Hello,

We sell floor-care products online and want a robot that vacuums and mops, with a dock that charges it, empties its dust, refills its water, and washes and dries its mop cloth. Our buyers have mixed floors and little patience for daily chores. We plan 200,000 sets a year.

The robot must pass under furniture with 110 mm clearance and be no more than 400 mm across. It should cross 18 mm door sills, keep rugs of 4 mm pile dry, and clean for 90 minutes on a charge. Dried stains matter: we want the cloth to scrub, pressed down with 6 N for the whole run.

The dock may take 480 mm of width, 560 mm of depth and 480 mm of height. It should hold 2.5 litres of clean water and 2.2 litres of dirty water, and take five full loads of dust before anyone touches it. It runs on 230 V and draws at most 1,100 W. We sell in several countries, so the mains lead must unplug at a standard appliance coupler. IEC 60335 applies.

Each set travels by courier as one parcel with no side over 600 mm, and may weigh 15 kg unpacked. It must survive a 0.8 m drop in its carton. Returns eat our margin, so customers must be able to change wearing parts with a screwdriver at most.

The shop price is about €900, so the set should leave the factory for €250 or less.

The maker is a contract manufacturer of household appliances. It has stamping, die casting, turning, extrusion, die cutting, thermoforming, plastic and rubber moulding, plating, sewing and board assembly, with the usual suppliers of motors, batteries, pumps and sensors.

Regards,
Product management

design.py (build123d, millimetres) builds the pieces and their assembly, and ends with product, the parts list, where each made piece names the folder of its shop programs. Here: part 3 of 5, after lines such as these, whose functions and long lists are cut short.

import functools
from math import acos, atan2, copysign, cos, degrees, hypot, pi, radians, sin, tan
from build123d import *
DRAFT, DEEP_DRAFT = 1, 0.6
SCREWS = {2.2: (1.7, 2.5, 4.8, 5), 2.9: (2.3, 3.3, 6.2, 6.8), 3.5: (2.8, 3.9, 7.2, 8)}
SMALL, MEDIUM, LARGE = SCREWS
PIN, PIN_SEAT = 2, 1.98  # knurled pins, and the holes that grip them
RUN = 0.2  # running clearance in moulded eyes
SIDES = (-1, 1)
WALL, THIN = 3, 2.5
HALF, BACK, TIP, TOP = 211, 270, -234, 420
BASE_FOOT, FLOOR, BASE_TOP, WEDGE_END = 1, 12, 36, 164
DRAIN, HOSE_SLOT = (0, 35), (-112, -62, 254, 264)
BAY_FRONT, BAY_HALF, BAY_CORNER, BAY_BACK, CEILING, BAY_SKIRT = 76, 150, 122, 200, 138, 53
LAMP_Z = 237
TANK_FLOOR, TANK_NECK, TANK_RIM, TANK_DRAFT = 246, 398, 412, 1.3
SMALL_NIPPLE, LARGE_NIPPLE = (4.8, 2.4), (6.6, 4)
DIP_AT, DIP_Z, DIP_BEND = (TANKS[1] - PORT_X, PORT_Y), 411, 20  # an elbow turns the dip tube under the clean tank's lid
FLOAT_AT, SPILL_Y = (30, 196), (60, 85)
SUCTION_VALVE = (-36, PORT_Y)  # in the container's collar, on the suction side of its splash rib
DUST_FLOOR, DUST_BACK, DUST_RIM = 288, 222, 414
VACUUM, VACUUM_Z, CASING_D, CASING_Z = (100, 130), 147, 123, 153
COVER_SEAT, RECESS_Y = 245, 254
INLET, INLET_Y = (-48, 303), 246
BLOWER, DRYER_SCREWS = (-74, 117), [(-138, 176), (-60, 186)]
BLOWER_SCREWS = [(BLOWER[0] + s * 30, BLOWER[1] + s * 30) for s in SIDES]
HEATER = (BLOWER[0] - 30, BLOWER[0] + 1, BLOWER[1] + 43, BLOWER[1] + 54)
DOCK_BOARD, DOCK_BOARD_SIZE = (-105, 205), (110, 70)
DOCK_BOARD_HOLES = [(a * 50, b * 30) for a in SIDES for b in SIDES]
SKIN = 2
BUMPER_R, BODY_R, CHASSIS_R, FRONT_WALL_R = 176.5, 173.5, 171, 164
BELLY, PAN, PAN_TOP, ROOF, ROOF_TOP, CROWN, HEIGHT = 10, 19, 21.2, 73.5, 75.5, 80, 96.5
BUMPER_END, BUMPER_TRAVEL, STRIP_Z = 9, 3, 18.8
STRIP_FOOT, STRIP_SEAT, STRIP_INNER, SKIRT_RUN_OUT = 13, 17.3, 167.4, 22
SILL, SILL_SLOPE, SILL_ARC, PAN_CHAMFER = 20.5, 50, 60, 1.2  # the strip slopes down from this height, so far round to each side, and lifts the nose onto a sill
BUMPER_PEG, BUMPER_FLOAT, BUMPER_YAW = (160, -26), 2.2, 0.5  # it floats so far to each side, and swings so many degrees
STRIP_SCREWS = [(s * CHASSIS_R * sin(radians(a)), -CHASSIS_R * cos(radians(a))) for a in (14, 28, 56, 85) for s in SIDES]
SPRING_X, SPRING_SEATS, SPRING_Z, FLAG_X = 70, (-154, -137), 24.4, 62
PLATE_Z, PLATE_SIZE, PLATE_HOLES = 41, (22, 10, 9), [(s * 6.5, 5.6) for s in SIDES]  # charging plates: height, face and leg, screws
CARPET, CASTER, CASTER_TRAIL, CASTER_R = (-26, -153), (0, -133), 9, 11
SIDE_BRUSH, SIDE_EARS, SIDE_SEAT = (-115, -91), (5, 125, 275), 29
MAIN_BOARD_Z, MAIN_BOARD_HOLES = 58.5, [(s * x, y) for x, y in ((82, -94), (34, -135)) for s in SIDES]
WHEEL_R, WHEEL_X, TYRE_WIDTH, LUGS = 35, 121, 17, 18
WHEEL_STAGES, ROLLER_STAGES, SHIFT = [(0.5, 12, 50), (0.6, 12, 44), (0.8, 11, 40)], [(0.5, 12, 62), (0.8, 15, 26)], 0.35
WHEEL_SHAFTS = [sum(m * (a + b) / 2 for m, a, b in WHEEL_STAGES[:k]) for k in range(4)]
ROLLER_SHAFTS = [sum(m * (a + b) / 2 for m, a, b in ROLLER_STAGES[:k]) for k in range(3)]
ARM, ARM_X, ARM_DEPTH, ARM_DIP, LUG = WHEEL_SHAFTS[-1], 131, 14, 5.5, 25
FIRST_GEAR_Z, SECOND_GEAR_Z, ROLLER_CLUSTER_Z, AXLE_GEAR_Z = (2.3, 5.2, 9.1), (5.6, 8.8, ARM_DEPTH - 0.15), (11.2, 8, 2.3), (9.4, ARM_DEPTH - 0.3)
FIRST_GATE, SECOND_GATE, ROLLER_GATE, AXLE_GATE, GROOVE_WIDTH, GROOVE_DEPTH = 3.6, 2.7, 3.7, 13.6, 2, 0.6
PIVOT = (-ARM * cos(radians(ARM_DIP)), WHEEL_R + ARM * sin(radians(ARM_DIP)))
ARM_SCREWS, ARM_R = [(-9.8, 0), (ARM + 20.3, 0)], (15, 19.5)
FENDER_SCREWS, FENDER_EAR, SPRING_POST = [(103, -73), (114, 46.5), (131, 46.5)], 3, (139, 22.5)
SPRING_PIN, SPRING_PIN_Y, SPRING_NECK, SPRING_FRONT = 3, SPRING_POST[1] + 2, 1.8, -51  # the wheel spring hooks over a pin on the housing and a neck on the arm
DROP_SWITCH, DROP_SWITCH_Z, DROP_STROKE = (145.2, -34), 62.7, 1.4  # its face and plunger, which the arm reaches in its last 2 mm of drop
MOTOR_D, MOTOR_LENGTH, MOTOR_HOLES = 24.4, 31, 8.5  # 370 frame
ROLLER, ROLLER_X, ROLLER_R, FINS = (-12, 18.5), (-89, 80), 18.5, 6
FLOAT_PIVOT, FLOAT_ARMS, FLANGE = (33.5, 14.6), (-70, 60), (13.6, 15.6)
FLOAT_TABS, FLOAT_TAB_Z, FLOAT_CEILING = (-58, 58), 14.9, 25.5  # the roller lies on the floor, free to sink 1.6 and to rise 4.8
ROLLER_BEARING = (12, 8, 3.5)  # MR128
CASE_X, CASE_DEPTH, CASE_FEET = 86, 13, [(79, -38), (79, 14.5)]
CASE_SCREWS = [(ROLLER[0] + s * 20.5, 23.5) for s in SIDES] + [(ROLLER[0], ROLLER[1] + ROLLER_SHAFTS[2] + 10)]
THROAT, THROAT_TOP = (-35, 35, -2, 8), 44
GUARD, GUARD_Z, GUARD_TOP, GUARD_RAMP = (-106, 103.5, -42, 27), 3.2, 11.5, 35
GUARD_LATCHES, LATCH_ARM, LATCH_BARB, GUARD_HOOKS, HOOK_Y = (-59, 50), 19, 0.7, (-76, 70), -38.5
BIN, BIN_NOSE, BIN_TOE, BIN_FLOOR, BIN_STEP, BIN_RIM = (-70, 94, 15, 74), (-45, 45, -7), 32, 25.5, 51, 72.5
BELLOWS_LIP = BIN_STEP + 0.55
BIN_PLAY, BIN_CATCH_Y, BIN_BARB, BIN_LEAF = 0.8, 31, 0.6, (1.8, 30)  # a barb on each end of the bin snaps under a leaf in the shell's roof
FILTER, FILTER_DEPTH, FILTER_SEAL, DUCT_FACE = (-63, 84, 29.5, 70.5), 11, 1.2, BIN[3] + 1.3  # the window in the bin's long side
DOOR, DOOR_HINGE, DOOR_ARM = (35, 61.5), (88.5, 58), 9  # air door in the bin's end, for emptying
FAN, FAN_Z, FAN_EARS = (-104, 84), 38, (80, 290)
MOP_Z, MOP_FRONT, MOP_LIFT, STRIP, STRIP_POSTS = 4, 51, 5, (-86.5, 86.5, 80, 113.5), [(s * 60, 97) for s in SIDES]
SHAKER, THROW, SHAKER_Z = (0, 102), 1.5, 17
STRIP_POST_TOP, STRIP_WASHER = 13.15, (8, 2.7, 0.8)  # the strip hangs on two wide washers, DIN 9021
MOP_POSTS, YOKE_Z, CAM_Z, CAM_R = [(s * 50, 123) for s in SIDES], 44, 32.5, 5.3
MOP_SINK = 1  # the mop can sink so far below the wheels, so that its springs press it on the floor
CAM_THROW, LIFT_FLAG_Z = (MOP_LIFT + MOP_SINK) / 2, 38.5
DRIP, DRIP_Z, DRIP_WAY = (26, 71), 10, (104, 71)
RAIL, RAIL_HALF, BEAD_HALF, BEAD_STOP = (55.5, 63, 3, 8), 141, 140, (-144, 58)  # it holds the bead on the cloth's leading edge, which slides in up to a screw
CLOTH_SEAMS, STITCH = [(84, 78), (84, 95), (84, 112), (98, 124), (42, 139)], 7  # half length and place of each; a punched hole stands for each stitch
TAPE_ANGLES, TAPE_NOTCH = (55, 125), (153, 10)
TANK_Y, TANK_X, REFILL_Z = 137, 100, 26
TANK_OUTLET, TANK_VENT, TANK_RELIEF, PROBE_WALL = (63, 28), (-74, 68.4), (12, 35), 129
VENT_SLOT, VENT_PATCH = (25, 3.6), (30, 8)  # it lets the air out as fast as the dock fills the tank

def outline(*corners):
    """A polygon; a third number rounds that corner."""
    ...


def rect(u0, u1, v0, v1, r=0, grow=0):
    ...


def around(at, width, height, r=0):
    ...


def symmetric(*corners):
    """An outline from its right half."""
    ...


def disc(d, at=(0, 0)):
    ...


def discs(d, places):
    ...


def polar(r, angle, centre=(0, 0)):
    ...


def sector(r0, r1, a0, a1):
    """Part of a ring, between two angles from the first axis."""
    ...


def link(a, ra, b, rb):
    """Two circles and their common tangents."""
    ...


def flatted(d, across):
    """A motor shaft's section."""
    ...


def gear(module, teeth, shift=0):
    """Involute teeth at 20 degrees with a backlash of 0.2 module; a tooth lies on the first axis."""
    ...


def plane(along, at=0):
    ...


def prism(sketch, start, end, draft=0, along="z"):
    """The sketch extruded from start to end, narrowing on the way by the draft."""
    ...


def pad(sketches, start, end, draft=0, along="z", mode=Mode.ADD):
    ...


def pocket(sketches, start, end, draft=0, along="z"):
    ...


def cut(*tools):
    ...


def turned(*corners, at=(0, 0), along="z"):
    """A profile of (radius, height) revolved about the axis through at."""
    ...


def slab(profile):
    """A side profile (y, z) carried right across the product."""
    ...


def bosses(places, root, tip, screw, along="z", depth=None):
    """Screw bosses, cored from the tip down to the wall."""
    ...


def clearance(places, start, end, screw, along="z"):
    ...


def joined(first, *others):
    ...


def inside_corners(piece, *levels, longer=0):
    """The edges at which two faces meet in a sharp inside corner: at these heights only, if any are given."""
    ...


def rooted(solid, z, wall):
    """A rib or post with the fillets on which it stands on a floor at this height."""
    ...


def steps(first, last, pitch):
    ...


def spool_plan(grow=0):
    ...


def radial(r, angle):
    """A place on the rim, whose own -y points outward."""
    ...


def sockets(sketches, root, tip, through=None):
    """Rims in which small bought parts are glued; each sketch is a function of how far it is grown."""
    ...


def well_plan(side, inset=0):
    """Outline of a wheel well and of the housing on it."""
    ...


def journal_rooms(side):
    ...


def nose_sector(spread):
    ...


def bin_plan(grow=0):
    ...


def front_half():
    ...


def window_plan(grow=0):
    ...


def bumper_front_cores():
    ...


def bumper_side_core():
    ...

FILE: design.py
def make_bumper():
    low = PAN_TOP + RUN
    with BuildPart() as bumper:
        add(turned((BUMPER_R - 2.8, low), (BUMPER_R, low), (BUMPER_R - 0.5, ROOF_TOP), (BUMPER_R - 2.3, ROOF_TOP)))
        pad(front_half(), low, CROWN, 0.5, mode=Mode.INTERSECT)
        pad([radial(171.6, degrees(atan2(y, x))) * rect(-10, 10, -2.6, 3.3, 1) for x, y in STRIP_SCREWS], low, low + SKIN)  # they ride on the chassis
        pocket([rect(s * SPRING_X - 5.6, s * SPRING_X + 3.5, SPRING_SEATS[0], -140) for s in SIDES], low, low + SKIN)
        pad([link((s * BUMPER_PEG[0], BUMPER_PEG[1]), 3.4, (s * 169.6, BUMPER_PEG[1]), 3.4) for s in SIDES], low, low + 3)
        pad([disc(4.8, (s * BUMPER_PEG[0], BUMPER_PEG[1])) for s in SIDES], low, PAN + RUN)
        pocket([disc(2, (s * BUMPER_PEG[0], BUMPER_PEG[1])) for s in SIDES], PAN + RUN, low + 1)
        pad(discs(4.8, STRIP_SCREWS), low, STRIP_Z)
        pad(discs(4.6, STRIP_SCREWS), low + 1, low + 3.5)
        pocket(discs(SCREWS[SMALL][0], STRIP_SCREWS), STRIP_Z, low + 4)
        pad([rect(s * FLAG_X - 1.2, s * FLAG_X + 1.2, -163.6, -152.5) for s in SIDES], low, 70, 0.5)  # flags of the bump sensors
        pad([rect(s * SPRING_X - 1.2, s * SPRING_X + 1.2, -160.5, SPRING_SEATS[0]) for s in SIDES], low, 28.5, 0.5)
        pad([rect(s * SPRING_X - 3.5, s * SPRING_X + 3.5, SPRING_SEATS[0] - 1.6, SPRING_SEATS[0]) for s in SIDES], low, 28.5, 0.5)
        cut(*bumper_front_cores(), bumper_side_core())
    return bumper.part


def make_bumper_rim():
    r = BUMPER_R - 0.5
    with BuildPart() as rim:
        add(turned((r, ROOF_TOP), (r - 0.1, 78.6, 2.4), (168.6, 78.6, 0.6), (168.6, 76.6), (r - 3.4, 76.6), (r - 3.2, ROOF_TOP - 1.5), (r - 1.85, ROOF_TOP - 1.5), (r - 1.85, ROOF_TOP)))
        pad(front_half(), 0, CROWN, mode=Mode.INTERSECT)
    return rim.part


def make_bumper_strip():
    """Its front slopes under, with the screws sunk in the slope; its flanks keep the skirt that stands on the dock's ledges."""
    r, top, inner = BUMPER_R, PAN_TOP + RUN, STRIP_INNER
    heel, lip = r - (SILL - STRIP_FOOT) / tan(radians(SILL_SLOPE)), [(r - 2.15, top), (r - 0.05, top), (r, SILL)]
    flank = turned((inner, STRIP_Z), (r - 2.2, STRIP_Z), *lip, (r - 0.6, STRIP_FOOT, 1), (r - 2.4, STRIP_FOOT), (r - 2.6, STRIP_Z - SKIN), (inner, STRIP_Z - SKIN))
    nose = turned((inner, STRIP_Z), (r - 2.2 - PAN_CHAMFER, STRIP_Z), (r - 2.2, STRIP_Z + PAN_CHAMFER), *lip, (heel, STRIP_FOOT, 1.5), (inner + 0.2, STRIP_FOOT))
    hollow = turned((inner + 1.8, STRIP_Z), (inner + 1.9, STRIP_FOOT + 2.6), (heel, STRIP_FOOT + 2.6), (heel + 2.1, STRIP_Z))
    start = -r * cos(radians(SILL_ARC)) - 2
    run_out = slab(outline((start, STRIP_Z - SKIN), (start + SKIRT_RUN_OUT, STRIP_FOOT - 0.2), (start, STRIP_FOOT - 0.2)))
    with BuildPart() as strip:
        add([flank - nose_sector(SILL_ARC) - run_out, nose & nose_sector(SILL_ARC)])
        pad(front_half(), 0, CROWN, mode=Mode.INTERSECT)
        cut(*((hollow & nose_sector(SILL_ARC - 0.7)) - [prism(boss, STRIP_Z, STRIP_FOOT, -DRAFT) for boss in discs(8, STRIP_SCREWS)]).solids())
        pocket(discs(4.6, STRIP_SCREWS), STRIP_SEAT, STRIP_FOOT - 1, -DRAFT)
        clearance(STRIP_SCREWS, STRIP_SEAT, STRIP_Z, SMALL)
    return strip.part


def ring(r0, r1):
    return turned((r0, -40), (r1, -40), (r1, 130), (r0, 130))


def make_sensor_window():
    funnel = lambda g: Solid.make_loft([(plane("y", y) * face).outer_wire() for y, face in ((-177, window_plan(g - 1)), (-163, symmetric((25 + g, 37 - g, 3 + g), (30 + g, 60 + g, 3 + g))))], True)
    with BuildPart() as window:
        add(prism(window_plan(-0.08), -150, -190, along="y") & ring(BUMPER_R - 2.4, BUMPER_R - 0.3))
        add(funnel(0.9) & ring(170, BUMPER_R - 1))
        cut(funnel(-1) & ring(171.8, 190))
        cut(*[prism(around((s * 25, 48.5), 1, 22), -160, -190, along="y") & ring(171.3, 190) for s in SIDES])
    return window.part


def make_charging_plate():
    """z = 0 is its face; its leg is screwed to the chassis, with the lead's ring terminal under one head."""
    width, height, leg = PLATE_SIZE
    top = -height / 2
    with BuildPart() as plate:
        pad(outline((-top, 0), (-top, 0.5), (top + 0.5, 0.5, 1.5), (top + 0.5, leg), (top, leg), (top, 0, 2)), -width / 2, width / 2, 0, "x")
        clearance(PLATE_HOLES, top, top + 0.5, SMALL, "y")
    return plate.part


# ---- Robot: wheel modules. Arm, cover and gears are drawn with the motor at the origin, the axle along +x, and z outward.
def big_gear(stage):
    """A gap faces the pinion."""
    module, _, teeth = stage
    return Rot(0, 0, 180 + 180 / teeth) * gear(module, teeth, -SHIFT)


def small_gear(stage):
    return gear(stage[0], stage[1], SHIFT)


def gate_groove(r, axis):
    return disc(2 * r + GROOVE_WIDTH, axis) - disc(2 * r - GROOVE_WIDTH, axis)


def arm_plan(inset=0):
    return link((0, 0), ARM_R[0] - inset, (ARM, 0), ARM_R[1] - inset)


def spring_hook(side):
    notch = [(-4, LUG - 2.4), (2 - SPRING_NECK, LUG - 0.6, 0.6), (2 - SPRING_NECK, LUG + 0.6, 0.6), (-4, LUG + 1.6)]
    return outline(*[(t, side * v, *r) for t, v, *r in ((-6, 13), *notch, (-4, LUG + 3.5), (1.7, LUG + 3.5), (2.3, LUG - 3.5), (4, 14))])


def wheel_arm(side):
    pins, axle = [(t, 0) for t in WHEEL_SHAFTS[1:3]], (ARM, 0)
    with BuildPart() as arm:
        pad([arm_plan(), link((ARM + 17, 0), 5, ARM_SCREWS[1], 2.8)], 0, ARM_DEPTH, DEEP_DRAFT)
        pocket(arm_plan(1.9), SKIN, ARM_DEPTH, -DEEP_DRAFT)
        pad(disc(28.6), 0, -25, DEEP_DRAFT)  # motor sleeve and inner journal
        pocket(disc(MOTOR_D + 0.1), 0, -25, -DEEP_DRAFT)
        pad(disc(12.4, axle), 0, -8, 0.5)
        pad(disc(12.4, axle), SKIN, 8.8, DRAFT)
        fillet(inside_corners(arm, SKIN), SKIN / 2)
        pocket(disc(8.92, axle), -8, SKIN)  # the bush is pressed in here, and shut in by hub and gear
        pocket(disc(9, axle), SKIN, 9, -DEEP_DRAFT)
        pad(disc(4.8, ARM_SCREWS[0]), ARM_DEPTH, SKIN, -DRAFT)
        pocket(discs(SCREWS[SMALL][0], ARM_SCREWS), ARM_DEPTH, 4, 0.5)
        pocket([disc(6.6)] + discs(3.2, [(0, s * MOTOR_HOLES) for s in SIDES]) + discs(PIN_SEAT, pins), 0, SKIN)
        pocket(gate_groove(FIRST_GATE, pins[0]), SKIN, SKIN - GROOVE_DEPTH)
        pad(spring_hook(side), 6, 10, DRAFT)
        pad(rect(-2.2, 1.6, side * (LUG + 1.4), side * (LUG + 3.4)), 10, 15.8, 0.5)  # at full drop this finger presses the switch
    return arm.part


def make_wheel_arm_left():
    return wheel_arm(1)


def make_wheel_arm_right():
    return wheel_arm(-1)


def make_arm_cover():
    top = ARM_DEPTH + SKIN
    with BuildPart() as cover:
        pad([arm_plan(0.1), link((ARM + 17, 0), 4.9, ARM_SCREWS[1], 2.7)], ARM_DEPTH, top)
        pad(disc(8), top, top + 5)
        pad(disc(10), top, top + 2.2)
        pocket(disc(4.4), ARM_DEPTH, top + 3, DRAFT)
        pad(disc(11, (ARM, 0)), top, top + 1)
        pocket(discs(PIN + 0.05, [(t, 0) for t in WHEEL_SHAFTS[1:3]]) + [disc(6.4, (ARM, 0))], ARM_DEPTH, top + 1)
        pocket([gate_groove(SECOND_GATE, (WHEEL_SHAFTS[2], 0)), gate_groove(AXLE_GATE, (ARM, 0))], ARM_DEPTH, ARM_DEPTH + GROOVE_DEPTH)
        clearance(ARM_SCREWS, ARM_DEPTH, top, SMALL)
    return cover.part


def make_motor_pinion():
    with BuildPart() as pinion:
        pad(small_gear(WHEEL_STAGES[0]), 0, 3.6)
        cut(turned((0, 0), (1.25, 0), (0.97, 0.4), (0.97, 3.6), (0, 3.6)))
    return pinion.part


def cluster(big, small, faces, length):
    with BuildPart() as wheel:
        pad(big_gear(big), *sorted(faces[:2]))
        pad(small_gear(small), *sorted(faces[1:]))
        pad(disc(4.6), SKIN + 0.15, length - 0.15, DRAFT)
        pocket(disc(PIN + 0.12), 0, length)
    return wheel.part


def make_first_wheel_gear():
    return cluster(WHEEL_STAGES[0], WHEEL_STAGES[1], FIRST_GEAR_Z, ARM_DEPTH)


def make_second_wheel_gear():
    return cluster(WHEEL_STAGES[1], WHEEL_STAGES[2], SECOND_GEAR_Z, ARM_DEPTH)


def make_axle_gear():
    with BuildPart() as wheel:
        pad(big_gear(WHEEL_STAGES[2]), *AXLE_GEAR_Z)
        pad(disc(9), 9, ARM_DEPTH - 0.2)
        pad(disc(11.6), 9, 10)  # thrust face
        pocket(disc(25) - disc(10), 11.8, ARM_DEPTH)
        pocket(disc(5.92), 0, ARM_DEPTH)
    return wheel.part


AXLE_ENDS = (WHEEL_X - ARM_X - TYRE_WIDTH / 2 + 0.5, ARM_DEPTH + SKIN + 0.5)


def make_axle():
    """Knurled where the hub and the gear are pressed on."""
    a, b = AXLE_ENDS
    with BuildPart() as axle:
        add(turned((0, a), (4.5, a, 0.5), (4.5, a + 2), (3, a + 2), (3, b - 0.5), (2.5, b), (0, b)))
    return axle.part


def hub_rim(grow=0):
    half = TYRE_WIDTH / 2
    return [(30.8 + grow, -half), (31 + grow, 0), (30.8 + grow, half)]


def make_wheel_hub():
    """z = 0 is the middle of the tread; the arm's bush reaches into the open side."""
    half = TYRE_WIDTH / 2
    with BuildPart() as hub:
        add(turned((2.97, 1.8), (2.97, 2.5 - half), (4.7, 2.5 - half), (4.8, -half), *hub_rim(), (29, half), (28.7, SKIN - half, SKIN / 2), (6.4, SKIN - half, SKIN / 2), (6, 1.8)))
        pad([Rot(0, 0, a) * rect(5.6, 29.4, -0.7, 0.7) for a in range(0, 360, 60)], 1 - half, -0.5, DEEP_DRAFT)
    return hub.part


def make_tyre():
    half, step = TYRE_WIDTH / 2, 360 / LUGS
    with BuildPart() as tyre:
        add(turned(*hub_rim(), *hub_rim(2.2)[::-1]))
        for s in SIDES:
            pad([sector(32, WHEEL_R, a - step * 0.29, a + step * 0.29) for a in steps(90 + ARM_DIP + (s > 0) * step / 2, 449 + ARM_DIP, step)], 0, s * half, DRAFT)
    return tyre.part


@functools.cache
def fender_body(side, inset=0):
    low, g = PIVOT[1] - bool(inset), inset
    hump = slab(outline((-40 + g, 30), (-40 + g, 56), (-22 + g / 2, 73 - g, 20), (22 - g / 2, 73 - g, 20), (45 - g, 50), (45 - g, 30)))
    tyre_side = prism(rect(side * 100, side * (133.5 - g), -80, 50), 30, 80, DRAFT)
    arm_side = prism(rect(-200, 200, -80, 50), 30, WHEEL_R + ARM_R[1] + 3.2 - g)
    return (prism(well_plan(side, inset), low, 80, 0.5) & joined(arm_side, hump & tyre_side)).solid()


def wheel_housing(side):
    x, y = side * SPRING_POST[0], SPRING_POST[1]
    roof, hook = WHEEL_R + ARM_R[1] + 1.2, PIVOT[1] + LUG
    with BuildPart() as housing:
        add(fender_body(side))
        cut(fender_body(side, SKIN))
        fillet(inside_corners(housing, longer=30), SKIN / 2)
        cut(*journal_rooms(side))
        pad([link((side * u, v), 3.6, (side * (u + 7 * (v < 0)), v + (2 if v < 0 else -3.4)), 3.6) - well_plan(side, 1) for u, v in FENDER_SCREWS], PIVOT[1], PIVOT[1] + FENDER_EAR)
        clearance([(side * u, v) for u, v in FENDER_SCREWS], PIVOT[1], PIVOT[1] + FENDER_EAR, MEDIUM)
        pad(around((x, 0), 8, 2), roof + 1, WHEEL_R + ARM_R[1])  # the arm's upper stop
        pad(rect(x - 2, x + 2, y, y + 4), roof + 1, hook - WHEEL_SPRING[1] / 2, DRAFT)
        pad(disc(SPRING_PIN, (x, SPRING_PIN_Y)), hook - 1, ROOF - 2, DRAFT)  # the shell's roof keeps the spring on this pin
        sockets([lambda g: around((side * DROP_SWITCH[0], DROP_SWITCH[1] + 4.5), 5 + 2 * g, 9 + 2 * g, 0.5 + g)], roof + SKIN, roof + 4.2)  # drop switch
        pocket([rect(x - 3.5, x + 3.5, PIVOT[0] - 7.5, PIVOT[0] + 16.5), rect(x - side * 3.5, x + side * 2.4, PIVOT[0], PIVOT[0] + 24), rect(x, x + side * 8.5, PIVOT[0] - 2, PIVOT[0] + 7)], roof - 1, roof + 5)  # way of the spring hook
    return housing.part


def make_wheel_housing_left():
    return wheel_housing(1)


def make_wheel_housing_right():
    return wheel_housing(-1)


@functools.cache
def fork_body(inset=0):
    g, top = inset, 29 + bool(inset)
    dome = turned((0, 4.5 + g), (21.3 - g, 4.5 + g, 15 - g), (21.7 - g, top), (0, top))
    return (dome - prism(rect(-13 - g, 13 + g, -3.5 - g, 40, 2 + g), 0, 23.2 + g, DRAFT)).solid()


def fork_core(side):
    return prism(disc(2.96, (CASTER_TRAIL, CASTER_R)), 0, side * 60, along="x")


def make_caster_fork():
    with BuildPart() as fork:
        add(fork_body())
        cut(fork_body(SKIN))
        pad(disc(9, (0, 0)), 24, 33.9, DRAFT)
        fillet(inside_corners(fork), SKIN / 2)
        pocket(disc(4.94), 33.9, 28.6)
        pocket(disc(4.2), 28.6, 25.2, DRAFT)
        cut(fork_core(-1), fork_core(1))
    return fork.part


def make_caster_roller():
    with BuildPart() as roller:
        half = [(1.72, 12.5), (3.4, 12.5), (3.7, 1.2), (7.2, 1.2), (7.5, 11.5), (9.2, 11.5), (CASTER_R - 0.1, 4.5, 16)]
        add(turned(*half, (CASTER_R, 0), *[(c[0], -c[1], *c[2:]) for c in reversed(half)], (1.6, 0)))
    return roller.part


def make_caster_stem():
    with BuildPart() as stem:
        add(turned((0, 0), (2.1, 0), (2.5, 0.6), (2.5, 17.2), (4.2, 17.2), (4.2, 19, 0.5), (0, 19)))
    return stem.part


def brush_cone(lift):
    """Profile of the side brush's arms."""
    return [(8, 7.4 + lift), (24, 6.6 + lift), (51, 0.9 + lift), (69, 0.2 + lift)]


def make_side_brush():
    arm = outline((8, -4), (32, -2), (69, -1.6), (69, -0.5), (36, -0.5), (36, 0.5), (69, 0.5), (69, 1.6), (32, 2), (8, 4))
    with BuildPart() as brush:
        blades = turned(*brush_cone(0), *brush_cone(1.6)[::-1])
        add(turned((3.1, 4.2), (7, 4.2, 3), (11.5, 7.6), (11.5, 13.5), (1.6, 13.5), (1.6, 6.8), (3.1, 6.8)))
        add([(prism(Rot(0, 0, a) * arm, 0, 12) & blades).solid() for a in range(-7, 353, 72)])
        pocket(disc(19) - disc(11), 13.5, 9.5, 2)
        pocket(around((0, 0), 5, 5), 13.5, 8.5)
    return brush.part


# ---- Robot: roller module
@functools.cache
def tunnel_body(inset=0):
    (y, z), r, parting = ROLLER, ROLLER_R + 3.8 - inset, FLOAT_PIVOT[1]
    arch = slab(outline((y - r - 0.5, -9), (y - r + 0.1, z + r, r - 0.3), (y + r - 0.1, z + r, r - 0.3), (y + r + 0.5, -9)))
    ends = rect(ROLLER_X[0] - 6 + inset, CASE_X - 0.2 + 2 * inset, -60, 40)
    return joined(arch & prism(ends, parting - bool(inset) * 12, 60, 0.5), prism(rect(*THROAT, 3, SKIN - inset), parting - bool(inset), THROAT_TOP + inset, DEEP_DRAFT))


def idle_seat():
    return prism(disc(12, ROLLER), ROLLER_X[0] - 10.2, ROLLER_X[0] - 3.8, along="x")


def float_tabs():
    return [rect(x - 6, x + 6, -48, -39.5) for x in FLOAT_TABS]

def make_roller_housing():
    (y, z), py, x0 = ROLLER, FLOAT_PIVOT[0], ROLLER_X[0]
    r, low = ROLLER_R + 1.8, GUARD_Z + SKIN
    with BuildPart() as housing:
        add(tunnel_body())
        pad(outline((GUARD[0] + 2, 22), (GUARD[0] + 2, -30), (GUARD[0] + 15, -41), (CASE_X - 0.2, -41), (CASE_X - 0.2, 22)), *FLANGE)
        add([prism(rect(x0 - 3, CASE_X - 0.2, y + s * (r + 0.3), y + s * (r + 2.3)), FLANGE[0], low, DEEP_DRAFT) - guard_ramps(SKIN) for s in SIDES])
        fillet(inside_corners(housing, *FLANGE, longer=100), SKIN / 2)
        pad(rect(x0 - 12.2, x0 - 5, y - 8, y + 8), FLANGE[1], z + 8, DEEP_DRAFT)
        cut(tunnel_body(SKIN), idle_seat(), prism(rect(x0 - 10.2, x0 - 3.8, y - 6, y + 6), z, 0, -DRAFT))
        pad([rect(x - 4, x + 4, 21, py) for x in FLOAT_ARMS] + [rect(x - 4.5, x + 4.5, 21, GUARD[3] - SKIN - RUN) for x in GUARD_LATCHES], *FLANGE)
        add([prism(disc(5, FLOAT_PIVOT), x - 6.6, x + 6.6, along="x") for x in FLOAT_ARMS])
        pad(float_tabs(), FLOAT_TAB_Z, FLOAT_TAB_Z + SKIN)  # they end the float on cover and chassis
        bosses(CASE_FEET, FLANGE[0], GUARD_TOP + 0.6, SMALL)
        pocket(discs(SCREWS[SMALL][0], CASE_FEET), *FLANGE)
        pocket([rect(x - 4, x + 4, HOOK_Y, HOOK_Y + 3.4) for x in GUARD_HOOKS], FLANGE[0] - SKIN, FLANGE[1] + SKIN)
        pocket([rect(CASE_X - 11.5, CASE_X, y - 3.4, y + 3.4) for _, y in CASE_FEET], FLANGE[1], FLANGE[1] + SKIN)  # seats of the gear case's feet
    return housing.part


def guard_ramps(inset=0):
    """What lies under the guard's leading slopes: a sill lifts the whole module on them."""
    x0, _, y0, _ = GUARD
    edge, slope = BELLY + 0.6 + inset / cos(radians(GUARD_RAMP)), tan(radians(GUARD_RAMP))
    wedge = slab(outline((-10, -1), (-10, edge + 10 * slope), ((edge + 1) / slope, -1)))
    return [Pos(0, y0, 0) * wedge, Pos(x0 + 14, y0, 0) * Rot(0, 0, -degrees(atan2(12, 14))) * wedge]


@functools.cache
def guard_body(inset=0):
    (x0, x1, y0, y1), g = GUARD, inset
    plan = outline((x0 + g, y1 - g, 3 - g), (x0 + g, y0 + 12 + g / 2), (x0 + 14 + g / 2, y0 + g), (x1 - g, y0 + g, 3 - g), (x1 - g, y1 - g, 3 - g))
    return (prism(plan, GUARD_TOP + bool(inset), GUARD_Z + inset, DRAFT) - guard_ramps(inset)).solid()


def guard_windows():
    """Blades of the mould, under the hooks and the barbs."""
    back = GUARD[3] - SKIN
    plans = [rect(x - 3.9, x + 3.9, HOOK_Y - 1.5, HOOK_Y + 0.3) for x in GUARD_HOOKS] + [rect(x - 3.9, x + 3.9, back - 3, back + 0.1) for x in GUARD_LATCHES]
    return [prism(plan, GUARD_Z - 1, FLANGE[1], 0.5) for plan in plans]


def latch_root(x):
    return x - copysign(LATCH_ARM, x)


def make_roller_guard():
    """It hangs on two hooks in front. Its rear wall is cut free into two latches: a finger in each notch draws them back, and the guard swings down."""
    (y, z), top, back, catch = ROLLER, GUARD_Z + SKIN, GUARD[3] - SKIN, FLANGE[1]
    lug = outline((-32.5, GUARD_Z + 1), (-29, GUARD_Z - 1), (-24.6, GUARD_Z - 1), (-24.6, GUARD_Z + 1))
    barb = lambda face, root: outline(*[(face + u, h) for u, h in ((1.9, root), (0, root), (0, catch), (-LATCH_BARB - RUN, catch), (-LATCH_BARB - RUN, catch + 0.5), (0.5, catch + 2.6), (1.4, catch + 2.6))])
    with BuildPart() as guard:
        add(guard_body())
        cut(guard_body(SKIN))
        pocket(rect(*ROLLER_X, -26, 3), GUARD_Z, top)  # mouth
        add([prism(lug, x - 3.7, x + 3.7, along="x") for x in steps(-58, 49, 35.5)])
        pocket([rect(*ROLLER_X, 2, 7), rect(-48, 39, 15, 15.9), rect(-90, -89.1, 8, 25), rect(80, 80.9, 8, 25), rect(-102, -70, 15, 15.9), rect(61, 100, 15, 15.9)], GUARD_Z, GUARD_Z + 0.6)
        pad(rect(ROLLER_X[0] - 9.2, ROLLER_X[0] - 5.6, y - 5.7, y + 5.7), top, z - 3, DEEP_DRAFT)
        cut(idle_seat())
        for x in GUARD_LATCHES:
            out = copysign(1, x)
            pocket([rect(x - 7, x + 7, back - 11, back - 0.2), rect(x, latch_root(x), back - 1.6, back - 0.2), rect(x + out * 5.6, x + out * 7, back - 1, back + 3)], GUARD_Z - 1, GUARD_TOP, -0.5)
            pad([rect(x + s * 4.2, x + s * 5.4, back - 1.2, back + 0.5) for s in SIDES], GUARD_TOP, GUARD_Z)  # finger ribs
            pad(barb(back, GUARD_TOP - 1), x - 3.5, x + 3.5, 0, "x")
        add([prism(barb(HOOK_Y + RUN, 8.6), x - 3.5, x + 3.5, along="x") for x in GUARD_HOOKS])
        cut(*guard_windows())
    return guard.part


def make_wiper():
    with BuildPart() as wiper:
        pad(outline(*WIPER), *ROLLER_X, 0, "x")
    return wiper.part


WIPER = [(2, GUARD_Z + 0.6), (2, 0), (3, 0), (4, GUARD_Z - 0.8), (7, GUARD_Z - 0.8), (7, GUARD_Z + 0.6)]
ROLLER_LENGTH = ROLLER_X[1] - ROLLER_X[0] - 1


def make_roller_core():
    with BuildPart() as core:
        pad(disc(18) - disc(14), 0, ROLLER_LENGTH)
    return core.part


def make_roller():
    """Helical fins, moulded on the core."""
    step, corners = 360 / FINS, []
    for a in steps(0, 359, step):
        corners += [polar(10.8, a - 5), polar(ROLLER_R, a - 2), polar(ROLLER_R, a + 2), polar(10.8, a + 5), polar(10.9, a + step / 2)]
    with BuildPart() as roller:
        add(Solid.extrude_linear_with_rotation(outline(*corners), (0, 0, 0), (0, 0, ROLLER_LENGTH), 100))
        pocket(disc(18), 0, ROLLER_LENGTH)
    return roller.part


def make_drive_cap():
    """z = 0 is the end of the core."""
    with BuildPart() as cap:
        add(turned((5, -8), (6.4, -8), (6.73, -7), (6.8, 0), (12, 0), (12, 2), (6, 2), (5.95, 3.9), (0, 3.9), (0, -2.4), (4.9, -2.4)))
        pocket(around((0, 0), 5.9, 5.9), 3.9, -0.5, 0.5)  # loose enough to tilt the roller out
    return cap.part


def make_idle_cap():
    with BuildPart() as cap:
        add(turned((5, -8), (6.4, -8), (6.8, -7), (6.8, 0), (12, 0), (12, 2), (5.2, 2), (5.2, 4.3), (3.95, 4.3), (3.95, 10, 0.4), (0, 10), (0, 8), (2, 8), (2.2, 0), (4.9, 0)))
    return cap.part


def case_shafts():
    """Motor, cluster and roller, as (y, z)."""
    return [(ROLLER[0], ROLLER[1] + ROLLER_SHAFTS[2] - t) for t in ROLLER_SHAFTS]


def case_plan(inset=0):
    motor, middle, out = case_shafts()
    return (link(out, 13.2 - inset, middle, 18.4 - inset) + link(middle, 18.4 - inset, motor, 14 - inset)).face()


def case_ears():
    return [link(at, 2.6, (ROLLER[0] + (at[0] - ROLLER[0]) * 0.7, at[1] + 3), 2.6) for at in CASE_SCREWS[:2]]


def make_gear_case():
    motor, middle, out = case_shafts()
    inner, end = CASE_X + SKIN, CASE_X + CASE_DEPTH
    with BuildPart() as case:
        pad([case_plan()] + case_ears(), CASE_X, end, DEEP_DRAFT, "x")
        pad([disc(2 * ROLLER_R + 7, ROLLER) - rect(-99, 99, -99, FLANGE[1]), rect(-41, 18, FLANGE[1], 24), outline((-34, 24), (-34, 7.8), (-30.5, GUARD_Z + SKIN + 0.2), (10, GUARD_Z + SKIN + 0.2), (10, 24))], CASE_X, inner, 0, "x")
        pad(disc(ROLLER_BEARING[0] + 4, out), CASE_X, inner - ROLLER_BEARING[2] - 0.9, 0, "x")
        pocket(case_plan(1.7), inner, end, -DEEP_DRAFT, "x")
        pad(disc(4.8, CASE_SCREWS[2]), end, inner, -0.5, "x")
        pocket(discs(SCREWS[SMALL][0], CASE_SCREWS), end, inner + 2, 0.5, "x")
        pad([rect(y - 3.3, y + 3.3, FLANGE[1], FLANGE[1] + SKIN) for _, y in CASE_FEET], CASE_X, CASE_X - 11, 0.5, "x")
        pocket([rect(x - 6, x + 1.25, y - 1.25, y + 1.25, 1.2) for x, y in CASE_FEET], FLANGE[1], FLANGE[1] + SKIN)
        pocket(disc(ROLLER_BEARING[0] - 0.04, out), inner - ROLLER_BEARING[2], inner, 0, "x")  # the bearing's seat, with a shoulder for its outer ring
        pocket(disc(ROLLER_BEARING[0] - 1.2, out), CASE_X - 3, inner, 0, "x")
        pocket([disc(6.6, motor), disc(PIN_SEAT, middle)] + discs(3.2, [(motor[0] + s * MOTOR_HOLES, motor[1]) for s in SIDES]), CASE_X, inner, 0, "x")
        pocket(gate_groove(ROLLER_GATE, middle), inner, inner - GROOVE_DEPTH, 0, "x")
    return case.part


def make_gear_case_cover():
    end = CASE_X + CASE_DEPTH
    with BuildPart() as cover:
        pad([case_plan(0.1)] + case_ears(), end, end + SKIN, 0, "x")
        pad(disc(3, (ROLLER[0], ROLLER[1] - 8)), end, CASE_X + 7.8, DRAFT, "x")  # thrust pad of the roller gear
        pocket(disc(PIN + 0.05, case_shafts()[1]), end, end + SKIN, 0, "x")
        clearance(CASE_SCREWS, end, end + SKIN, SMALL, "x")
    return cover.part


def make_roller_cluster():
    return cluster(ROLLER_STAGES[0], ROLLER_STAGES[1], ROLLER_CLUSTER_Z, CASE_DEPTH)


def make_roller_gear():
    """Its journal is pressed into a sealed ball bearing, and its square drives the roller."""
    _, bore, width = ROLLER_BEARING
    with BuildPart() as wheel:
        pad(big_gear(ROLLER_STAGES[1]), 2.3, 7.7)
        add(turned((0, 2.3), (bore / 2 + 0.5, 2.3), (bore / 2 + 0.5, SKIN), (bore / 2 + 0.02, SKIN), (bore / 2 + 0.02, SKIN - width), (bore / 2 - 0.3, SKIN - width - 0.5), (0, SKIN - width - 0.5)))
        pad(around((0, 0), 5.5, 5.5, 0.7), 0, -6.6)
        pocket(disc(15) - disc(8), 7.7, 4.6)
        pocket(disc(2.6), 7.7, -4, 0.5)
    return wheel.part


def make_bellows():
    """The bin presses its flared lip, which rolls outward as the housing floats up."""
    root = THROAT_TOP + 1.2
    with BuildPart() as bellows:
        pad(rect(*THROAT, 3, 2.9), root, THROAT_TOP - 3)
        pad(rect(*THROAT, 3, 2.9), root, BELLOWS_LIP, -14)
        pocket(rect(*THROAT, 3, 1.45), THROAT_TOP - 3, THROAT_TOP)
        pocket(rect(*THROAT, 3, 0.6), THROAT_TOP, root)
        pocket(rect(*THROAT, 3, 1.7), root, BELLOWS_LIP, -14)
    return bellows.part


# ---- Robot: bin and air
@functools.cache
def bin_body(inset=0):
    """Its floor rises in a ramp to the mouth."""
    g, top = inset, BIN_RIM + bool(inset)
    side = outline((-20, top + 1), (-20, BIN_STEP + g), (BIN[2] - 1 + g / 2, BIN_STEP + g), (BIN_TOE + g / 2, BIN_FLOOR + g), (90, BIN_FLOOR + g), (90, top + 1))
    return (prism(bin_plan(-inset), top, BIN_FLOOR - 1, 0.5) & slab(side)).solid()


def bin_cores():
    """The filter's window, through which the bin is also tipped out by hand, and the air door's."""
    return prism(rect(*FILTER, 3), BIN[3] - 4, BIN[3] + 40, along="y"), prism(rect(DOOR[0] + 2, DOOR[1] - 2, BIN_FLOOR + 4, BIN_FLOOR + 20, 2), DOOR_HINGE[0] + 1, BIN[1] + 40, along="x")


def door_cheeks():
    return [(DOOR[0] - 2.3, DOOR[0] - 0.3), (DOOR[1] + 0.3, DOOR[1] + 2.3)]


def make_bin():
    x, z = DOOR_HINGE
    with BuildPart() as dust_bin:
        add(bin_body())
        cut(bin_body(SKIN))
        fillet(inside_corners(dust_bin, longer=30), SKIN / 2)
        pocket(rect(*THROAT, 3), BIN_STEP - 1, BIN_STEP + 3)
        pad([around((u, BIN[3] - FILTER_DEPTH - 1), 8, 1.8) for u in (-50, 10, 70)], BIN_FLOOR + 1, FILTER[2] + 4, DEEP_DRAFT)  # the filter stops on these
        pad(rect(x + 1.73, BIN[1] - 1, DOOR[0] - 1, DOOR[1] + 1), BIN_FLOOR + 1, BIN_FLOOR + 23, 0.5)  # the door's seat
        add([prism(rect(x - 4, BIN[1] - 1, a - 0.25, b + 0.25), BIN_FLOOR + 1, z + 3, 0.5) & bin_body(1) for a, b in door_cheeks()])
        pocket(rect(x - 1.6, x + 1.6, z - 1.6, BIN_RIM, 1.55), DOOR[0] - 3, DOOR[1] + 3, 0, "y")
        barb = [(-0.5, BIN_RIM - 6), (BIN_PLAY + BIN_BARB, BIN_RIM), (BIN_PLAY, ROOF - 0.1), (0.1, ROOF - 0.1), (0.05, BIN_RIM), (-0.5, BIN_RIM)]
        add([prism(outline(*[(end + s * u, h) for u, h in barb]), BIN_CATCH_Y - 3, BIN_CATCH_Y + 3, along="y") for s, end in zip(SIDES, BIN[:2])])  # a firm pull at the grip frees them
        cut(*bin_cores())
    return dust_bin.part


def make_air_door():
    """Drawn about its hinge. Its spring keeps it shut against the robot's own fan; the dock's suction opens it, and the jet sweeps the floor."""
    middle, low = sum(DOOR) / 2, BIN_FLOOR + 2.4 - DOOR_HINGE[1]
    with BuildPart() as door:
        pad(rect(*DOOR, low, 1.5, 1), 0, 2, 0, "x")
        pad(disc(3), DOOR[0] - 2.2, DOOR[1] + 2.2, 0, "y")
        pad(around((middle, 0.4), 9, 2.2), 0, -DOOR_ARM - 3.5, 0.5, "x")
        pad([rect(middle + s * 2.8, middle + s * 4.4, 0, 3.2) for s in SIDES], 0, -DOOR_ARM - 3.5, 0.5, "x")  # they keep the spring on the arm
    return door.part


def make_bin_lid():
    x, z = DOOR_HINGE
    with BuildPart() as lid:
        pad(bin_plan(), BIN_RIM, BIN_RIM + 1.8)
        pad(bin_plan(-SKIN - 0.05) - bin_plan(-3.6), BIN_RIM, BIN_RIM - 1.8)
        add(rooted(prism(around((12, 40), 44, 20, 5), BIN_RIM + 1, BIN_RIM - 8, 2), BIN_RIM, SKIN))  # finger grip
        pocket([around((12, 40 + s * 4.6), 40, 7, 3) for s in SIDES], BIN_RIM + 1.8, BIN_RIM - 6.2, 2)
        fillet(inside_corners(lid, BIN_RIM - 6.2), SKIN / 2)
        pad([rect(x - 1.5, x + 1.5, a, b) for a, b in door_cheeks()], BIN_RIM, z + 1.6, DEEP_DRAFT)  # they shut in the door's pivots
        pad(disc(3.4, (x - DOOR_ARM, sum(DOOR) / 2)), BIN_RIM, z + 5.5, DRAFT)  # it guides the spring, and stops the door
    return lid.part


def make_filter_seal():
    """A band stretched round the filter; the window squeezes it by a fifth, and so holds the filter."""
    with BuildPart() as band:
        pad(rect(*FILTER, 3, 0.25) - rect(*FILTER, 3, -FILTER_SEAL - 0.05), BIN[3] - 3.5, BIN[3] - 0.1, 0, "y")
    return band.part


@functools.cache
def fan_duct_body(inset=0):
    """A chamber behind the whole filter, which widens toward the fan and runs in under it."""
    g, low, x0, x1 = inset, PAN_TOP - bool(inset), BIN[0] + 2 + inset, BIN[1] - 2 - inset
    chamber = outline((x0, DUCT_FACE + g), (x1, DUCT_FACE + g), (x1, 87.2 - g), (-18 - g / 2, 87.2 - g), (-42 - g / 2, 111 - g), (x0, 111 - g))
    return joined(prism(disc(56 - 2 * g, FAN), low, FAN_Z - g, DRAFT), prism(rect(FAN[0], BIN[0] + 10, DUCT_FACE + 0.6 + g, 110.4 - g), low, FAN_Z - g, DRAFT), prism(chamber, low, ROOF - 0.1 - g, 0.5))


def make_fan_duct():
    with BuildPart() as duct:
        add(fan_duct_body())
        cut(fan_duct_body(SKIN))
        fillet(inside_corners(duct, longer=30), SKIN / 2)
        pocket(rect(FILTER[0] + 3, FILTER[1] - 3, DUCT_FACE - 2, DUCT_FACE + 3.4), PAN_TOP - 1, FILTER[3] - 3, 0.5)
        pocket(disc(30, FAN), FAN_Z - SKIN, FAN_Z)
    return duct.part


def make_muffler():
    """It lines the way from the fan's outlet to the louvres."""
    with BuildPart() as foam:
        pad(rect(-4, 34, -4, 22, 4) - rect(2, 28, 2, 16, 2), 0, 5)
    return foam.part


# ---- Robot: mop and water
TAPE_NOTCHES = [polar(TAPE_NOTCH[0], a) for a in TAPE_ANGLES]


def mop_plan(inset=0):
    g = inset
    front = outline((-154 + g, 200), (-154 + g, 64), (-149 + g, 61), (-149 + g, MOP_FRONT + g, 3), (-97, MOP_FRONT + g), (-88, 42 + g), (58, 42 + g), (67, MOP_FRONT + g), (149 - g, MOP_FRONT + g, 3), (149 - g, 61), (154 - g, 64), (154 - g, 200))
    return ((front & disc(2 * (172.5 - g))) - disc(2 * (13 + g), (0, 177))).face()


def make_mop_plate():
    top, roof = MOP_Z + SKIN, 11
    with BuildPart() as plate:
        pad(mop_plan(), MOP_Z, PAN - MOP_LIFT - 0.5, DRAFT)
        pocket(mop_plan(SKIN), top, PAN, -DRAFT)
        fillet(inside_corners(plate, top), SKIN / 2)
        pad(rect(*STRIP, 3, 3) + rect(STRIP[0] - 5.2, STRIP[1] + 5.2, STRIP[2] - 3, STRIP[3] + 3, 4), MOP_Z, roof + SKIN, DRAFT)
        pad(disc(26, SHAKER), roof, SHAKER_Z, DRAFT)
        pocket(rect(STRIP[0] - 3, STRIP[1] + 3, STRIP[2] - 1, STRIP[3] + 1, 3), MOP_Z, roof, DRAFT)
        fillet(inside_corners(plate, top, roof), SKIN / 2)
        pocket(disc(22, SHAKER), roof, SHAKER_Z - SKIN, DRAFT)
        pocket([disc(6.4, SHAKER)] + discs(2.2, [(SHAKER[0], SHAKER[1] + s * MOTOR_HOLES) for s in SIDES]), roof, SHAKER_Z)
        pocket([around(at, 5.3 + 2 * THROW + 0.4, 5.3, 2.6) for at in STRIP_POSTS], roof, roof + SKIN)
        pad(discs(8, MOP_POSTS), YOKE_Z, MOP_Z + 1, -0.5)
        pocket(discs(4.6, MOP_POSTS), MOP_Z, YOKE_Z - 12, 0.5)
        pocket(discs(SCREWS[MEDIUM][0], MOP_POSTS), YOKE_Z, YOKE_Z - 9.5)
        pad(disc(7, DRIP), top - 1, DRIP_Z - 2.5, DRAFT)
        add(rooted(prism(rect(-160, 160, RAIL[0] - SKIN, RAIL[1] + SKIN), top - 1, RAIL[3] + SKIN, DRAFT), top, SKIN) & prism(mop_plan(1), MOP_Z, PAN))
        pocket([disc(3.5, DRIP)] + discs(3.4, [(-76, 48.5), (33, 48.5)]), MOP_Z, 13)
        pocket(rect(-160, 160, RAIL[0] - 0.1, RAIL[1] + 0.1), MOP_Z, RAIL[3], 0.5)  # bed of the cloth's rail
        pad(rect(BEAD_STOP[0] - 2.4, BEAD_STOP[0] + 2.4, RAIL[0] - 1, RAIL[1] + 1), RAIL[3] + 1, RAIL[3] - 1, DRAFT)
        pad(disc(SCREWS[SMALL][2], BEAD_STOP), RAIL[3] + 1, PAN - MOP_LIFT - 0.5, DEEP_DRAFT)
        pocket(disc(SCREWS[SMALL][0], BEAD_STOP), PAN, RAIL[3] - 1)
        pad(discs(8, TAPE_NOTCHES + [(0, 128)]), top - 1, top + 1.5, DRAFT)
        pocket(discs(5, TAPE_NOTCHES + [(0, 128)]), MOP_Z, top - 0.5, DRAFT)
    return plate.part


def make_mop_strip():
    top, (x, y) = MOP_Z + SKIN, SHAKER
    with BuildPart() as strip:
        pad(rect(*STRIP, 3), MOP_Z, top)
        pad([rect(u - 1, u + 1, STRIP[2] + 2, STRIP[3] - 2) for u in (-70, -50, 50, 70)] + [rect(x + s * 4.08, x + s * 6, y - 8, y + 8) for s in SIDES], top, 10.85, DEEP_DRAFT)
        pad(discs(5.1, STRIP_POSTS), STRIP_POST_TOP, top, -0.5)
        pocket(discs(SCREWS[SMALL][0], STRIP_POSTS), STRIP_POST_TOP, top, 0.5)
    return strip.part


def make_eccentric():
    with BuildPart() as eccentric:
        pad(disc(8, (0, THROW)), 0, 4.4)
        pocket(disc(1.94), 0, 4.4)
    return eccentric.part


def make_lift_yoke():
    y = MOP_POSTS[0][1]
    with BuildPart() as yoke:
        pad(rect(-57, 57, y - 6.5, y + 6.5, 5), YOKE_Z, YOKE_Z + 7, DRAFT)
        pocket(rect(-57, 57, y - 6.5, y + 6.5, 5, -1.8), YOKE_Z + SKIN, YOKE_Z + 7, -DRAFT)
        fillet(inside_corners(yoke), SKIN / 2)
        pad(around((0, y), 3, 11), YOKE_Z, CAM_Z + CAM_R - CAM_THROW + MOP_SINK, DEEP_DRAFT)  # follower
        pad(around((-22, y), 1.6, 6), YOKE_Z, LIFT_FLAG_Z)  # flag
        clearance(MOP_POSTS, YOKE_Z, YOKE_Z + SKIN, MEDIUM)
    return yoke.part


CAM_LIFTS = degrees(acos(MOP_SINK / CAM_THROW - 1))  # its turn from the floor to the top


def make_lift_cam():
    """It clears the shaker's motor all round; the shaft's flat faces its thin side."""
    with BuildPart() as cam:
        pad(disc(2 * CAM_R, (-CAM_THROW, 0)), -2, 2)
        pad(disc(6), -2, -3.4)
        pocket(flatted(2.96, 2.46), -3.4, 2)
    return cam.part


def make_lift_clamp():
    with BuildPart() as clamp:
        pad(symmetric((12.8, SIDE_SEAT), (12.8, SIDE_SEAT + SKIN), (7.7, SIDE_SEAT + SKIN), (7.6, CAM_Z + 6.8, 2)), -4.5, 4.5, 0, "x")
        pocket(symmetric((6.1, SIDE_SEAT - 1), (6, CAM_Z + 5)), -4.5, 4.5, 0, "x")
        clearance([(0, s * 10) for s in SIDES], SIDE_SEAT, SIDE_SEAT + SKIN, SMALL)
    return clamp.part


def make_hook_tape():
    with BuildPart() as tape:
        pad(sector(152, 166, -28.5, 28.5), 0, 1)
        fillet(tape.edges().filter_by(Axis.Z), 6)
        pocket(disc(TAPE_NOTCH[1], (TAPE_NOTCH[0], 0)), 0, 1)
    return tape.part


def make_hook_patch():
    with BuildPart() as patch:
        pad(around((0, 0), 60, 16, 2), 0, 1)
    return patch.part


def make_cloth():
    with BuildPart() as cloth:
        pad((disc(340) & rect(-151, 151, 63.5, 200, 3)) - disc(30, (0, 177)), 0, MOP_Z - 1)
        pocket(discs(1.6, [(x, y) for half, y in CLOTH_SEAMS for x in steps(-half, half, STITCH)]), 0, MOP_Z - 1)
    return cloth.part


RAIL_SECTION = [(RAIL[0] + u, RAIL[2] + v) for u, v in ((0, 1), (1.2, 0), (4.2, 0), (4.2, 1.1), (1.2, 1.1), (1.2, 4), (6.3, 4), (6.3, 1), (7.5, 1), (7.5, 5), (0, 5))]
BEAD_SECTION = [(RAIL[0] + u, RAIL[2] + v) for u, v in ((2.2, 1.3), (4.5, 1.3), (4.5, 0), (14, 0), (14, 0.7), (6, 0.7), (6, 3.7), (2.2, 3.7))]


def make_cloth_rail():
    with BuildPart() as rail:
        pad(outline(*RAIL_SECTION), -RAIL_HALF, RAIL_HALF, 0, "x")
    return rail.part


def make_cloth_bead():
    """Its flap is sewn along the cloth's leading edge; it slides into the rail from the side."""
    with BuildPart() as bead:
        pad(outline(*BEAD_SECTION), -BEAD_HALF, BEAD_HALF, 0, "x")
    return bead.part


@functools.cache
def tank_body(inset=0):
    g, back = inset, TANK_Y + SKIN - bool(inset)
    block = prism(rect(-TANK_X, TANK_X, PAN_TOP + 0.1, ROOF - 0.9, 1, -g), back, 180, 0.5, "y")
    body = block & turned((0, PAN), (BODY_R - g, PAN), (BODY_R - 0.55 - g, ROOF_TOP), (0, ROOF_TOP))
    grip, port = rect(-26, 26, 50, 67, 4, g), rect(-20, 20, 10, 42, 2, g)
    return (body - [prism(grip, 180, 159 - g, 8, "y"), prism(port, 180, 165 - g, 2, "y")]).solid()


def make_water_cassette():
    with BuildPart() as tank:
        add(tank_body())
        cut(tank_body(1.8))
        fillet(inside_corners(tank), 0.9)
        pad(disc(9, (0, REFILL_Z)), 164, 166, 3, "y")
        pad(disc(9, TANK_RELIEF), 164, 166, 3, "y")
        pocket(discs(5, [(0, REFILL_Z), TANK_RELIEF]), 160, 169, 0, "y")
        pad(rect(-6, 6, ROOF - 2, CROWN - 1, 1), 166, 169, 0, "y")
    return tank.part


def make_cassette_back():
    top, face = ROOF - 0.9, TANK_Y + SKIN
    with BuildPart() as back:
        pad(rect(-TANK_X, TANK_X, PAN_TOP + 0.1, top, 1), TANK_Y, face, 0, "y")
        pad([rect(s * 32, s * 48, top - 1, top + 0.8) for s in SIDES], TANK_Y + 0.6, face, 0, "y")  # barbs
        pad([rect(-60, 60, top - 3.3, top - 1.9), rect(26, 56, PAN_TOP + 2, PAN_TOP + 3.4), rect(-56, -26, PAN_TOP + 2, PAN_TOP + 3.4)], face, face + 2, 0, "y")  # they locate the weld
        pocket([disc(6, TANK_OUTLET), around(TANK_VENT, *VENT_SLOT, 1.7)], TANK_Y, face, 0, "y")
    return back.part


# ---- Circuit boards, bare
def main_board_plan():
    return symmetric((38, -86, 2), (38, -66, 3), (90, -66, 3), (90, -127, 3), (56, -147, 3))


def make_main_board():
    with BuildPart() as board:
        pad(main_board_plan(), 0, 1.6)
        pocket(discs(3.2, MAIN_BOARD_HOLES), 0, 1.6)
    return board.part


def make_dock_board():
    with BuildPart() as board:
        pad(around((0, 0), *DOCK_BOARD_SIZE, 3), 0, 1.6)
        pocket(discs(3.2, DOCK_BOARD_HOLES), 0, 1.6)
    return board.part


# ---- Bought parts, to their outside sizes. A motor's face is z = 0 and its shaft points to +z.
def make_screw(d, length, head_d, head_h, point):
    with BuildPart() as screw:
        tip = [(0.1 * d, -length), (d / 2, -length + 0.8 * d)] if point else [(0.38 * d, -length), (d / 2, -length + 0.12 * d)]
        add(turned((0, -length), *tip, (d / 2, 0), (head_d / 2, 0), (head_d / 2, 0.55 * head_h), (0.33 * head_d, head_h), (0, head_h)))
        pocket([around((0, 0), 0.55 * head_d, 0.2 * d), around((0, 0), 0.2 * d, 0.55 * head_d)], head_h, 0.45 * head_h)
    return screw.part


def make_dowel(d, length):
    with BuildPart() as dowel:
        pad(disc(d), 0, length)
        chamfer(dowel.edges().filter_by(GeomType.CIRCLE), d / 10)
    return dowel.part


def make_sleeve(outer, bore, length):
    """Bushes, washers, seals, and coil springs at their fitted length."""
    with BuildPart() as sleeve:
        pad(disc(outer) - disc(bore), 0, length)
    return sleeve.part


def make_foot():
    with BuildPart() as foot:
        add(turned((0, 0), (5, 0), (4.2, -3), (0, -3)))
    return foot.part


def make_motor_can(section, length, nose, shaft, holes=(), tap=3, encoder=False):
    with BuildPart() as can:
        pad(section, -length, 0)
        pad(disc(nose[0]), 0, nose[1])
        if encoder:
            pad(disc(8), -length, -length - 2)
            pad(disc(22), -length - 2, -length - 3.2)
            pad([disc(12), rect(7, 10, -5, 5)], -length - 3.2, -length - 7)
        pocket(disc(shaft + 0.1), nose[1], 2 - length)
        if holes:
            pocket(discs(tap, holes), 0, -5)
    return can.part


def make_motor_shaft(d, length, out, across=None):
    with BuildPart() as shaft:
        pad(disc(d), 2.1 - length, out)
        chamfer(shaft.edges().sort_by(Axis.Z)[-1], 0.3)
        if across:
            pocket(rect(across - d / 2, d, -d, d), 2.5, out)
    return shaft.part


def impeller(d, z0, z1, blades, at):
    pad(disc(d, at), z1 - 1.5, z1)
    pad([Pos(*at) * Rot(0, 0, a) * outline((d * 0.2, 0), (d * 0.46, d * 0.15), (d * 0.455, d * 0.17), (d * 0.2, d * 0.02)) for a in steps(0, 359, 360 / blades)], z0, z1 - 1)


def make_vacuum_motor():
    top = DUST_FLOOR - WALL - 6
    with BuildPart() as motor:
        add(turned((0, VACUUM_Z), (33, VACUUM_Z), (33, 165), (38, 168), (38, 215), (48, 222), (48, 232), (55, 232), (55, 270, 8), (33, 270), (33, top), (20, top), (20, 265), (50, 265), (50, 244), (4.1, 244), (4.1, 160), (0, 160), at=VACUUM))
    return motor.part


def make_vacuum_impeller():
    with BuildPart() as rotor:
        pad(disc(8, VACUUM), 160.1, 250)
        impeller(96, 262, 247.5, 9, VACUUM)
    return rotor.part

def make_dryer_blower():
    roof, (x, y) = CEILING + WALL, BLOWER
    with BuildPart() as blower:
        pad([disc(72, BLOWER), rect(x - 30.8, x + 0.8, y, y + 41)], roof, roof + 31)
        pad(link(BLOWER_SCREWS[0], 5, BLOWER_SCREWS[1], 5), roof + 8, roof + 10)
        pocket([disc(66, BLOWER), rect(x - 28.8, x - 1.2, y, y + 41)], roof + 2, roof + 29)
        pocket(disc(48, BLOWER), roof + 28, roof + 31)
        pad(disc(8, BLOWER), roof + 2, roof + 12)
        clearance(BLOWER_SCREWS, roof + 8, roof + 10, MEDIUM)
    return blower.part


def make_dryer_wheel():
    roof = CEILING + WALL
    with BuildPart() as wheel:
        pad(disc(26, BLOWER), roof + 3, roof + 18)
        impeller(60, roof + 27, roof + 4.5, 12, BLOWER)
        pocket(disc(8.2, BLOWER), roof, roof + 12.1)
    return wheel.part


def make_heater():
    roof, x = CEILING + WALL, BLOWER[0]
    with BuildPart() as heater:
        pad(rect(*HEATER), roof, roof + 34)
        pocket([rect(x - 28, x - 1, z, z + 3) for z in steps(roof + 4, roof + 28, 4.6)], *HEATER[2:], 0, "y")
    return heater.part


def make_eared(width, height, body, ears, seat, hole):
    """A boxed unit with two screw ears along x; it stands from z = body[0] to body[1]."""
    with BuildPart() as unit:
        pad(around((0, 0), width, height, 3), *body)
        pad(link((-ears, 0), hole + 0.8, (ears, 0), hole + 0.8), seat, seat + 2)
        pocket(discs(hole, [(s * ears, 0) for s in SIDES]), seat, seat + 2)
    return unit.part


def make_diaphragm_pump():
    with BuildPart() as pump:
        pad(around((0, 13.5), 27, 27, 4), -18, 22, 0, "x")
        pad(disc(24, (0, 13.5)), -18, -36, 0, "x")
        pad(discs(4.5, [(s * 6, 13.5) for s in SIDES]), 22, 30, 0, "x")
    return pump.part


def make_block(width, depth, height, r=1):
    """Sensors and packs that are plain cases."""
    with BuildPart() as block:
        pad(around((0, 0), width, depth, r), 0, height)
    return block.part


def make_round_unit(d, height, face_d):
    with BuildPart() as unit:
        pad(disc(d), 0, height)
        pocket(disc(face_d + 1.6) - disc(face_d), 0, 0.8)
    return unit.part


def make_inlet():
    """IEC 60320 C18, side entry: the dock is double insulated, and has no earth."""
    (x, z), y = INLET, INLET_Y + 11
    with BuildPart() as inlet:
        pad(around(INLET, 28, 27), INLET_Y - 8, INLET_Y + 21, 0, "y")
        pad(around(INLET, 28, 31), INLET_Y, INLET_Y + 1.5, 0, "y")
        for s in SIDES:  # snap-in barbs
            pad(outline(*[(INLET_Y - WALL - u, z + s * v) for u, v in ((0.05, 12.5), (0.05, 14.25), (4, 13.5), (4, 12.5))]), x - 4, x + 4, 0, "x")
        pocket(Pos(y, z) * Rot(0, 0, -90) * symmetric((12, -8, 3), (12, 3), (7, 8)), x - 14, x + 3, 0, "x")
        pad([around((y - 2, z + s * 7), 4, 2) for s in SIDES], x + 3, x - 12, 0, "x")
    return inlet.part


def make_cord():
    """Four turns in two layers, stored on the spool"""
    with BuildPart() as cord:
        pad(spool_plan(13) - spool_plan(), RECESS_Y + 0.4, BACK - THIN - 0.1, 0, "y")
    return cord.part


def make_lamp():
    with BuildPart() as lamp:
        pad(around((0, LAMP_Z), 8, 2.2, 1), 0.9, 4, 0, "y")
        pad(around((0, LAMP_Z), 16, 8, 1), 3.9, 8, 0, "y")
    return lamp.part


def make_elbow():
    with BuildPart() as elbow:
        pad(disc(8, DRAIN), 1.5, FLOOR)
        pad(disc(LARGE_NIPPLE[0], (DRAIN[0], 4.8)), DRAIN[1], DRAIN[1] + 16, 0, "y")
        pocket(disc(5, DRAIN), 3, FLOOR)
        pocket(disc(4, (DRAIN[0], 4.8)), DRAIN[1], DRAIN[1] + 16, 0, "y")
    return elbow.part


def make_dip_elbow():
    """Its socket is pushed over the tank's nipple."""
    x, y = DIP_AT
    with BuildPart() as elbow:
        pad(disc(7.6, DIP_AT), TANK_NECK + THIN + 0.5, DIP_Z + 3.5)
        pad(disc(SMALL_NIPPLE[0], (x, DIP_Z)), y, y - 12, 0, "y")
        pocket(disc(4.3, DIP_AT), TANK_NECK, DIP_Z + 2)
        pocket(disc(2.8, (x, DIP_Z)), y, y - 12, 0, "y")
    return elbow.part


def make_float(height):
    """Its float rises at the top of the cage, and lifts a magnet off the floor."""
    with BuildPart() as cage:
        pad(around(FLOAT_AT, 20, 16, 4), TANK_FLOOR + WALL, TANK_FLOOR + height)
        pocket(disc(4.1, FLOAT_AT), TANK_FLOOR, TANK_FLOOR + 15)
    return cage.part


def make_suction_valve():
    """An umbrella valve: when the drain is blocked, air comes up its fluted stem and lifts its cap, which spares the lid."""
    low, seat = TANK_NECK, TANK_NECK + THIN
    with BuildPart() as valve:
        add(turned((0, low - 1.7), (3.2, low - 0.8), (3.2, low - 0.2), (2.7, low - 0.2), (2.7, seat), (4.3, seat), (0, seat + 1.6), at=SUCTION_VALVE))
        pocket([Pos(*SUCTION_VALVE) * Rot(0, 0, a) * rect(1.4, 4, -0.7, 0.7) for a in (0, 90, 180, 270)], low - 2, seat)
    return valve.part


def make_refill_valve():
    with BuildPart() as valve:
        add(turned((0.8, 159), (1.6, 159), (2.7, 162.5), (2.7, 166), (4.5, 166), (4.5, 168), (1.3, 168), (1.3, 162.5), at=(0, REFILL_Z), along="y"))
    return valve.part


def make_relief_valve():
    """An umbrella valve: what the dock pumps into a full tank leaves here, outside the robot and over the trough."""
    with BuildPart() as valve:
        add(turned((0, 161.5), (3.2, 162.4), (3.2, 163), (2.7, 163), (2.7, 166), (4.3, 166), (0, 167.6), at=TANK_RELIEF, along="y"))
    return valve.part


def make_outlet_valve():
    """Its slit shuts when the tank is pulled off the probe."""
    with BuildPart() as valve:
        add(turned((1.6, TANK_Y - 1), (4.5, TANK_Y - 1), (4.5, TANK_Y), (3.15, TANK_Y), (3.15, TANK_Y + SKIN), (4, TANK_Y + SKIN), (3, TANK_Y + 4.5), (1.6, TANK_Y + 4.5), at=TANK_OUTLET, along="y"))
    return valve.part
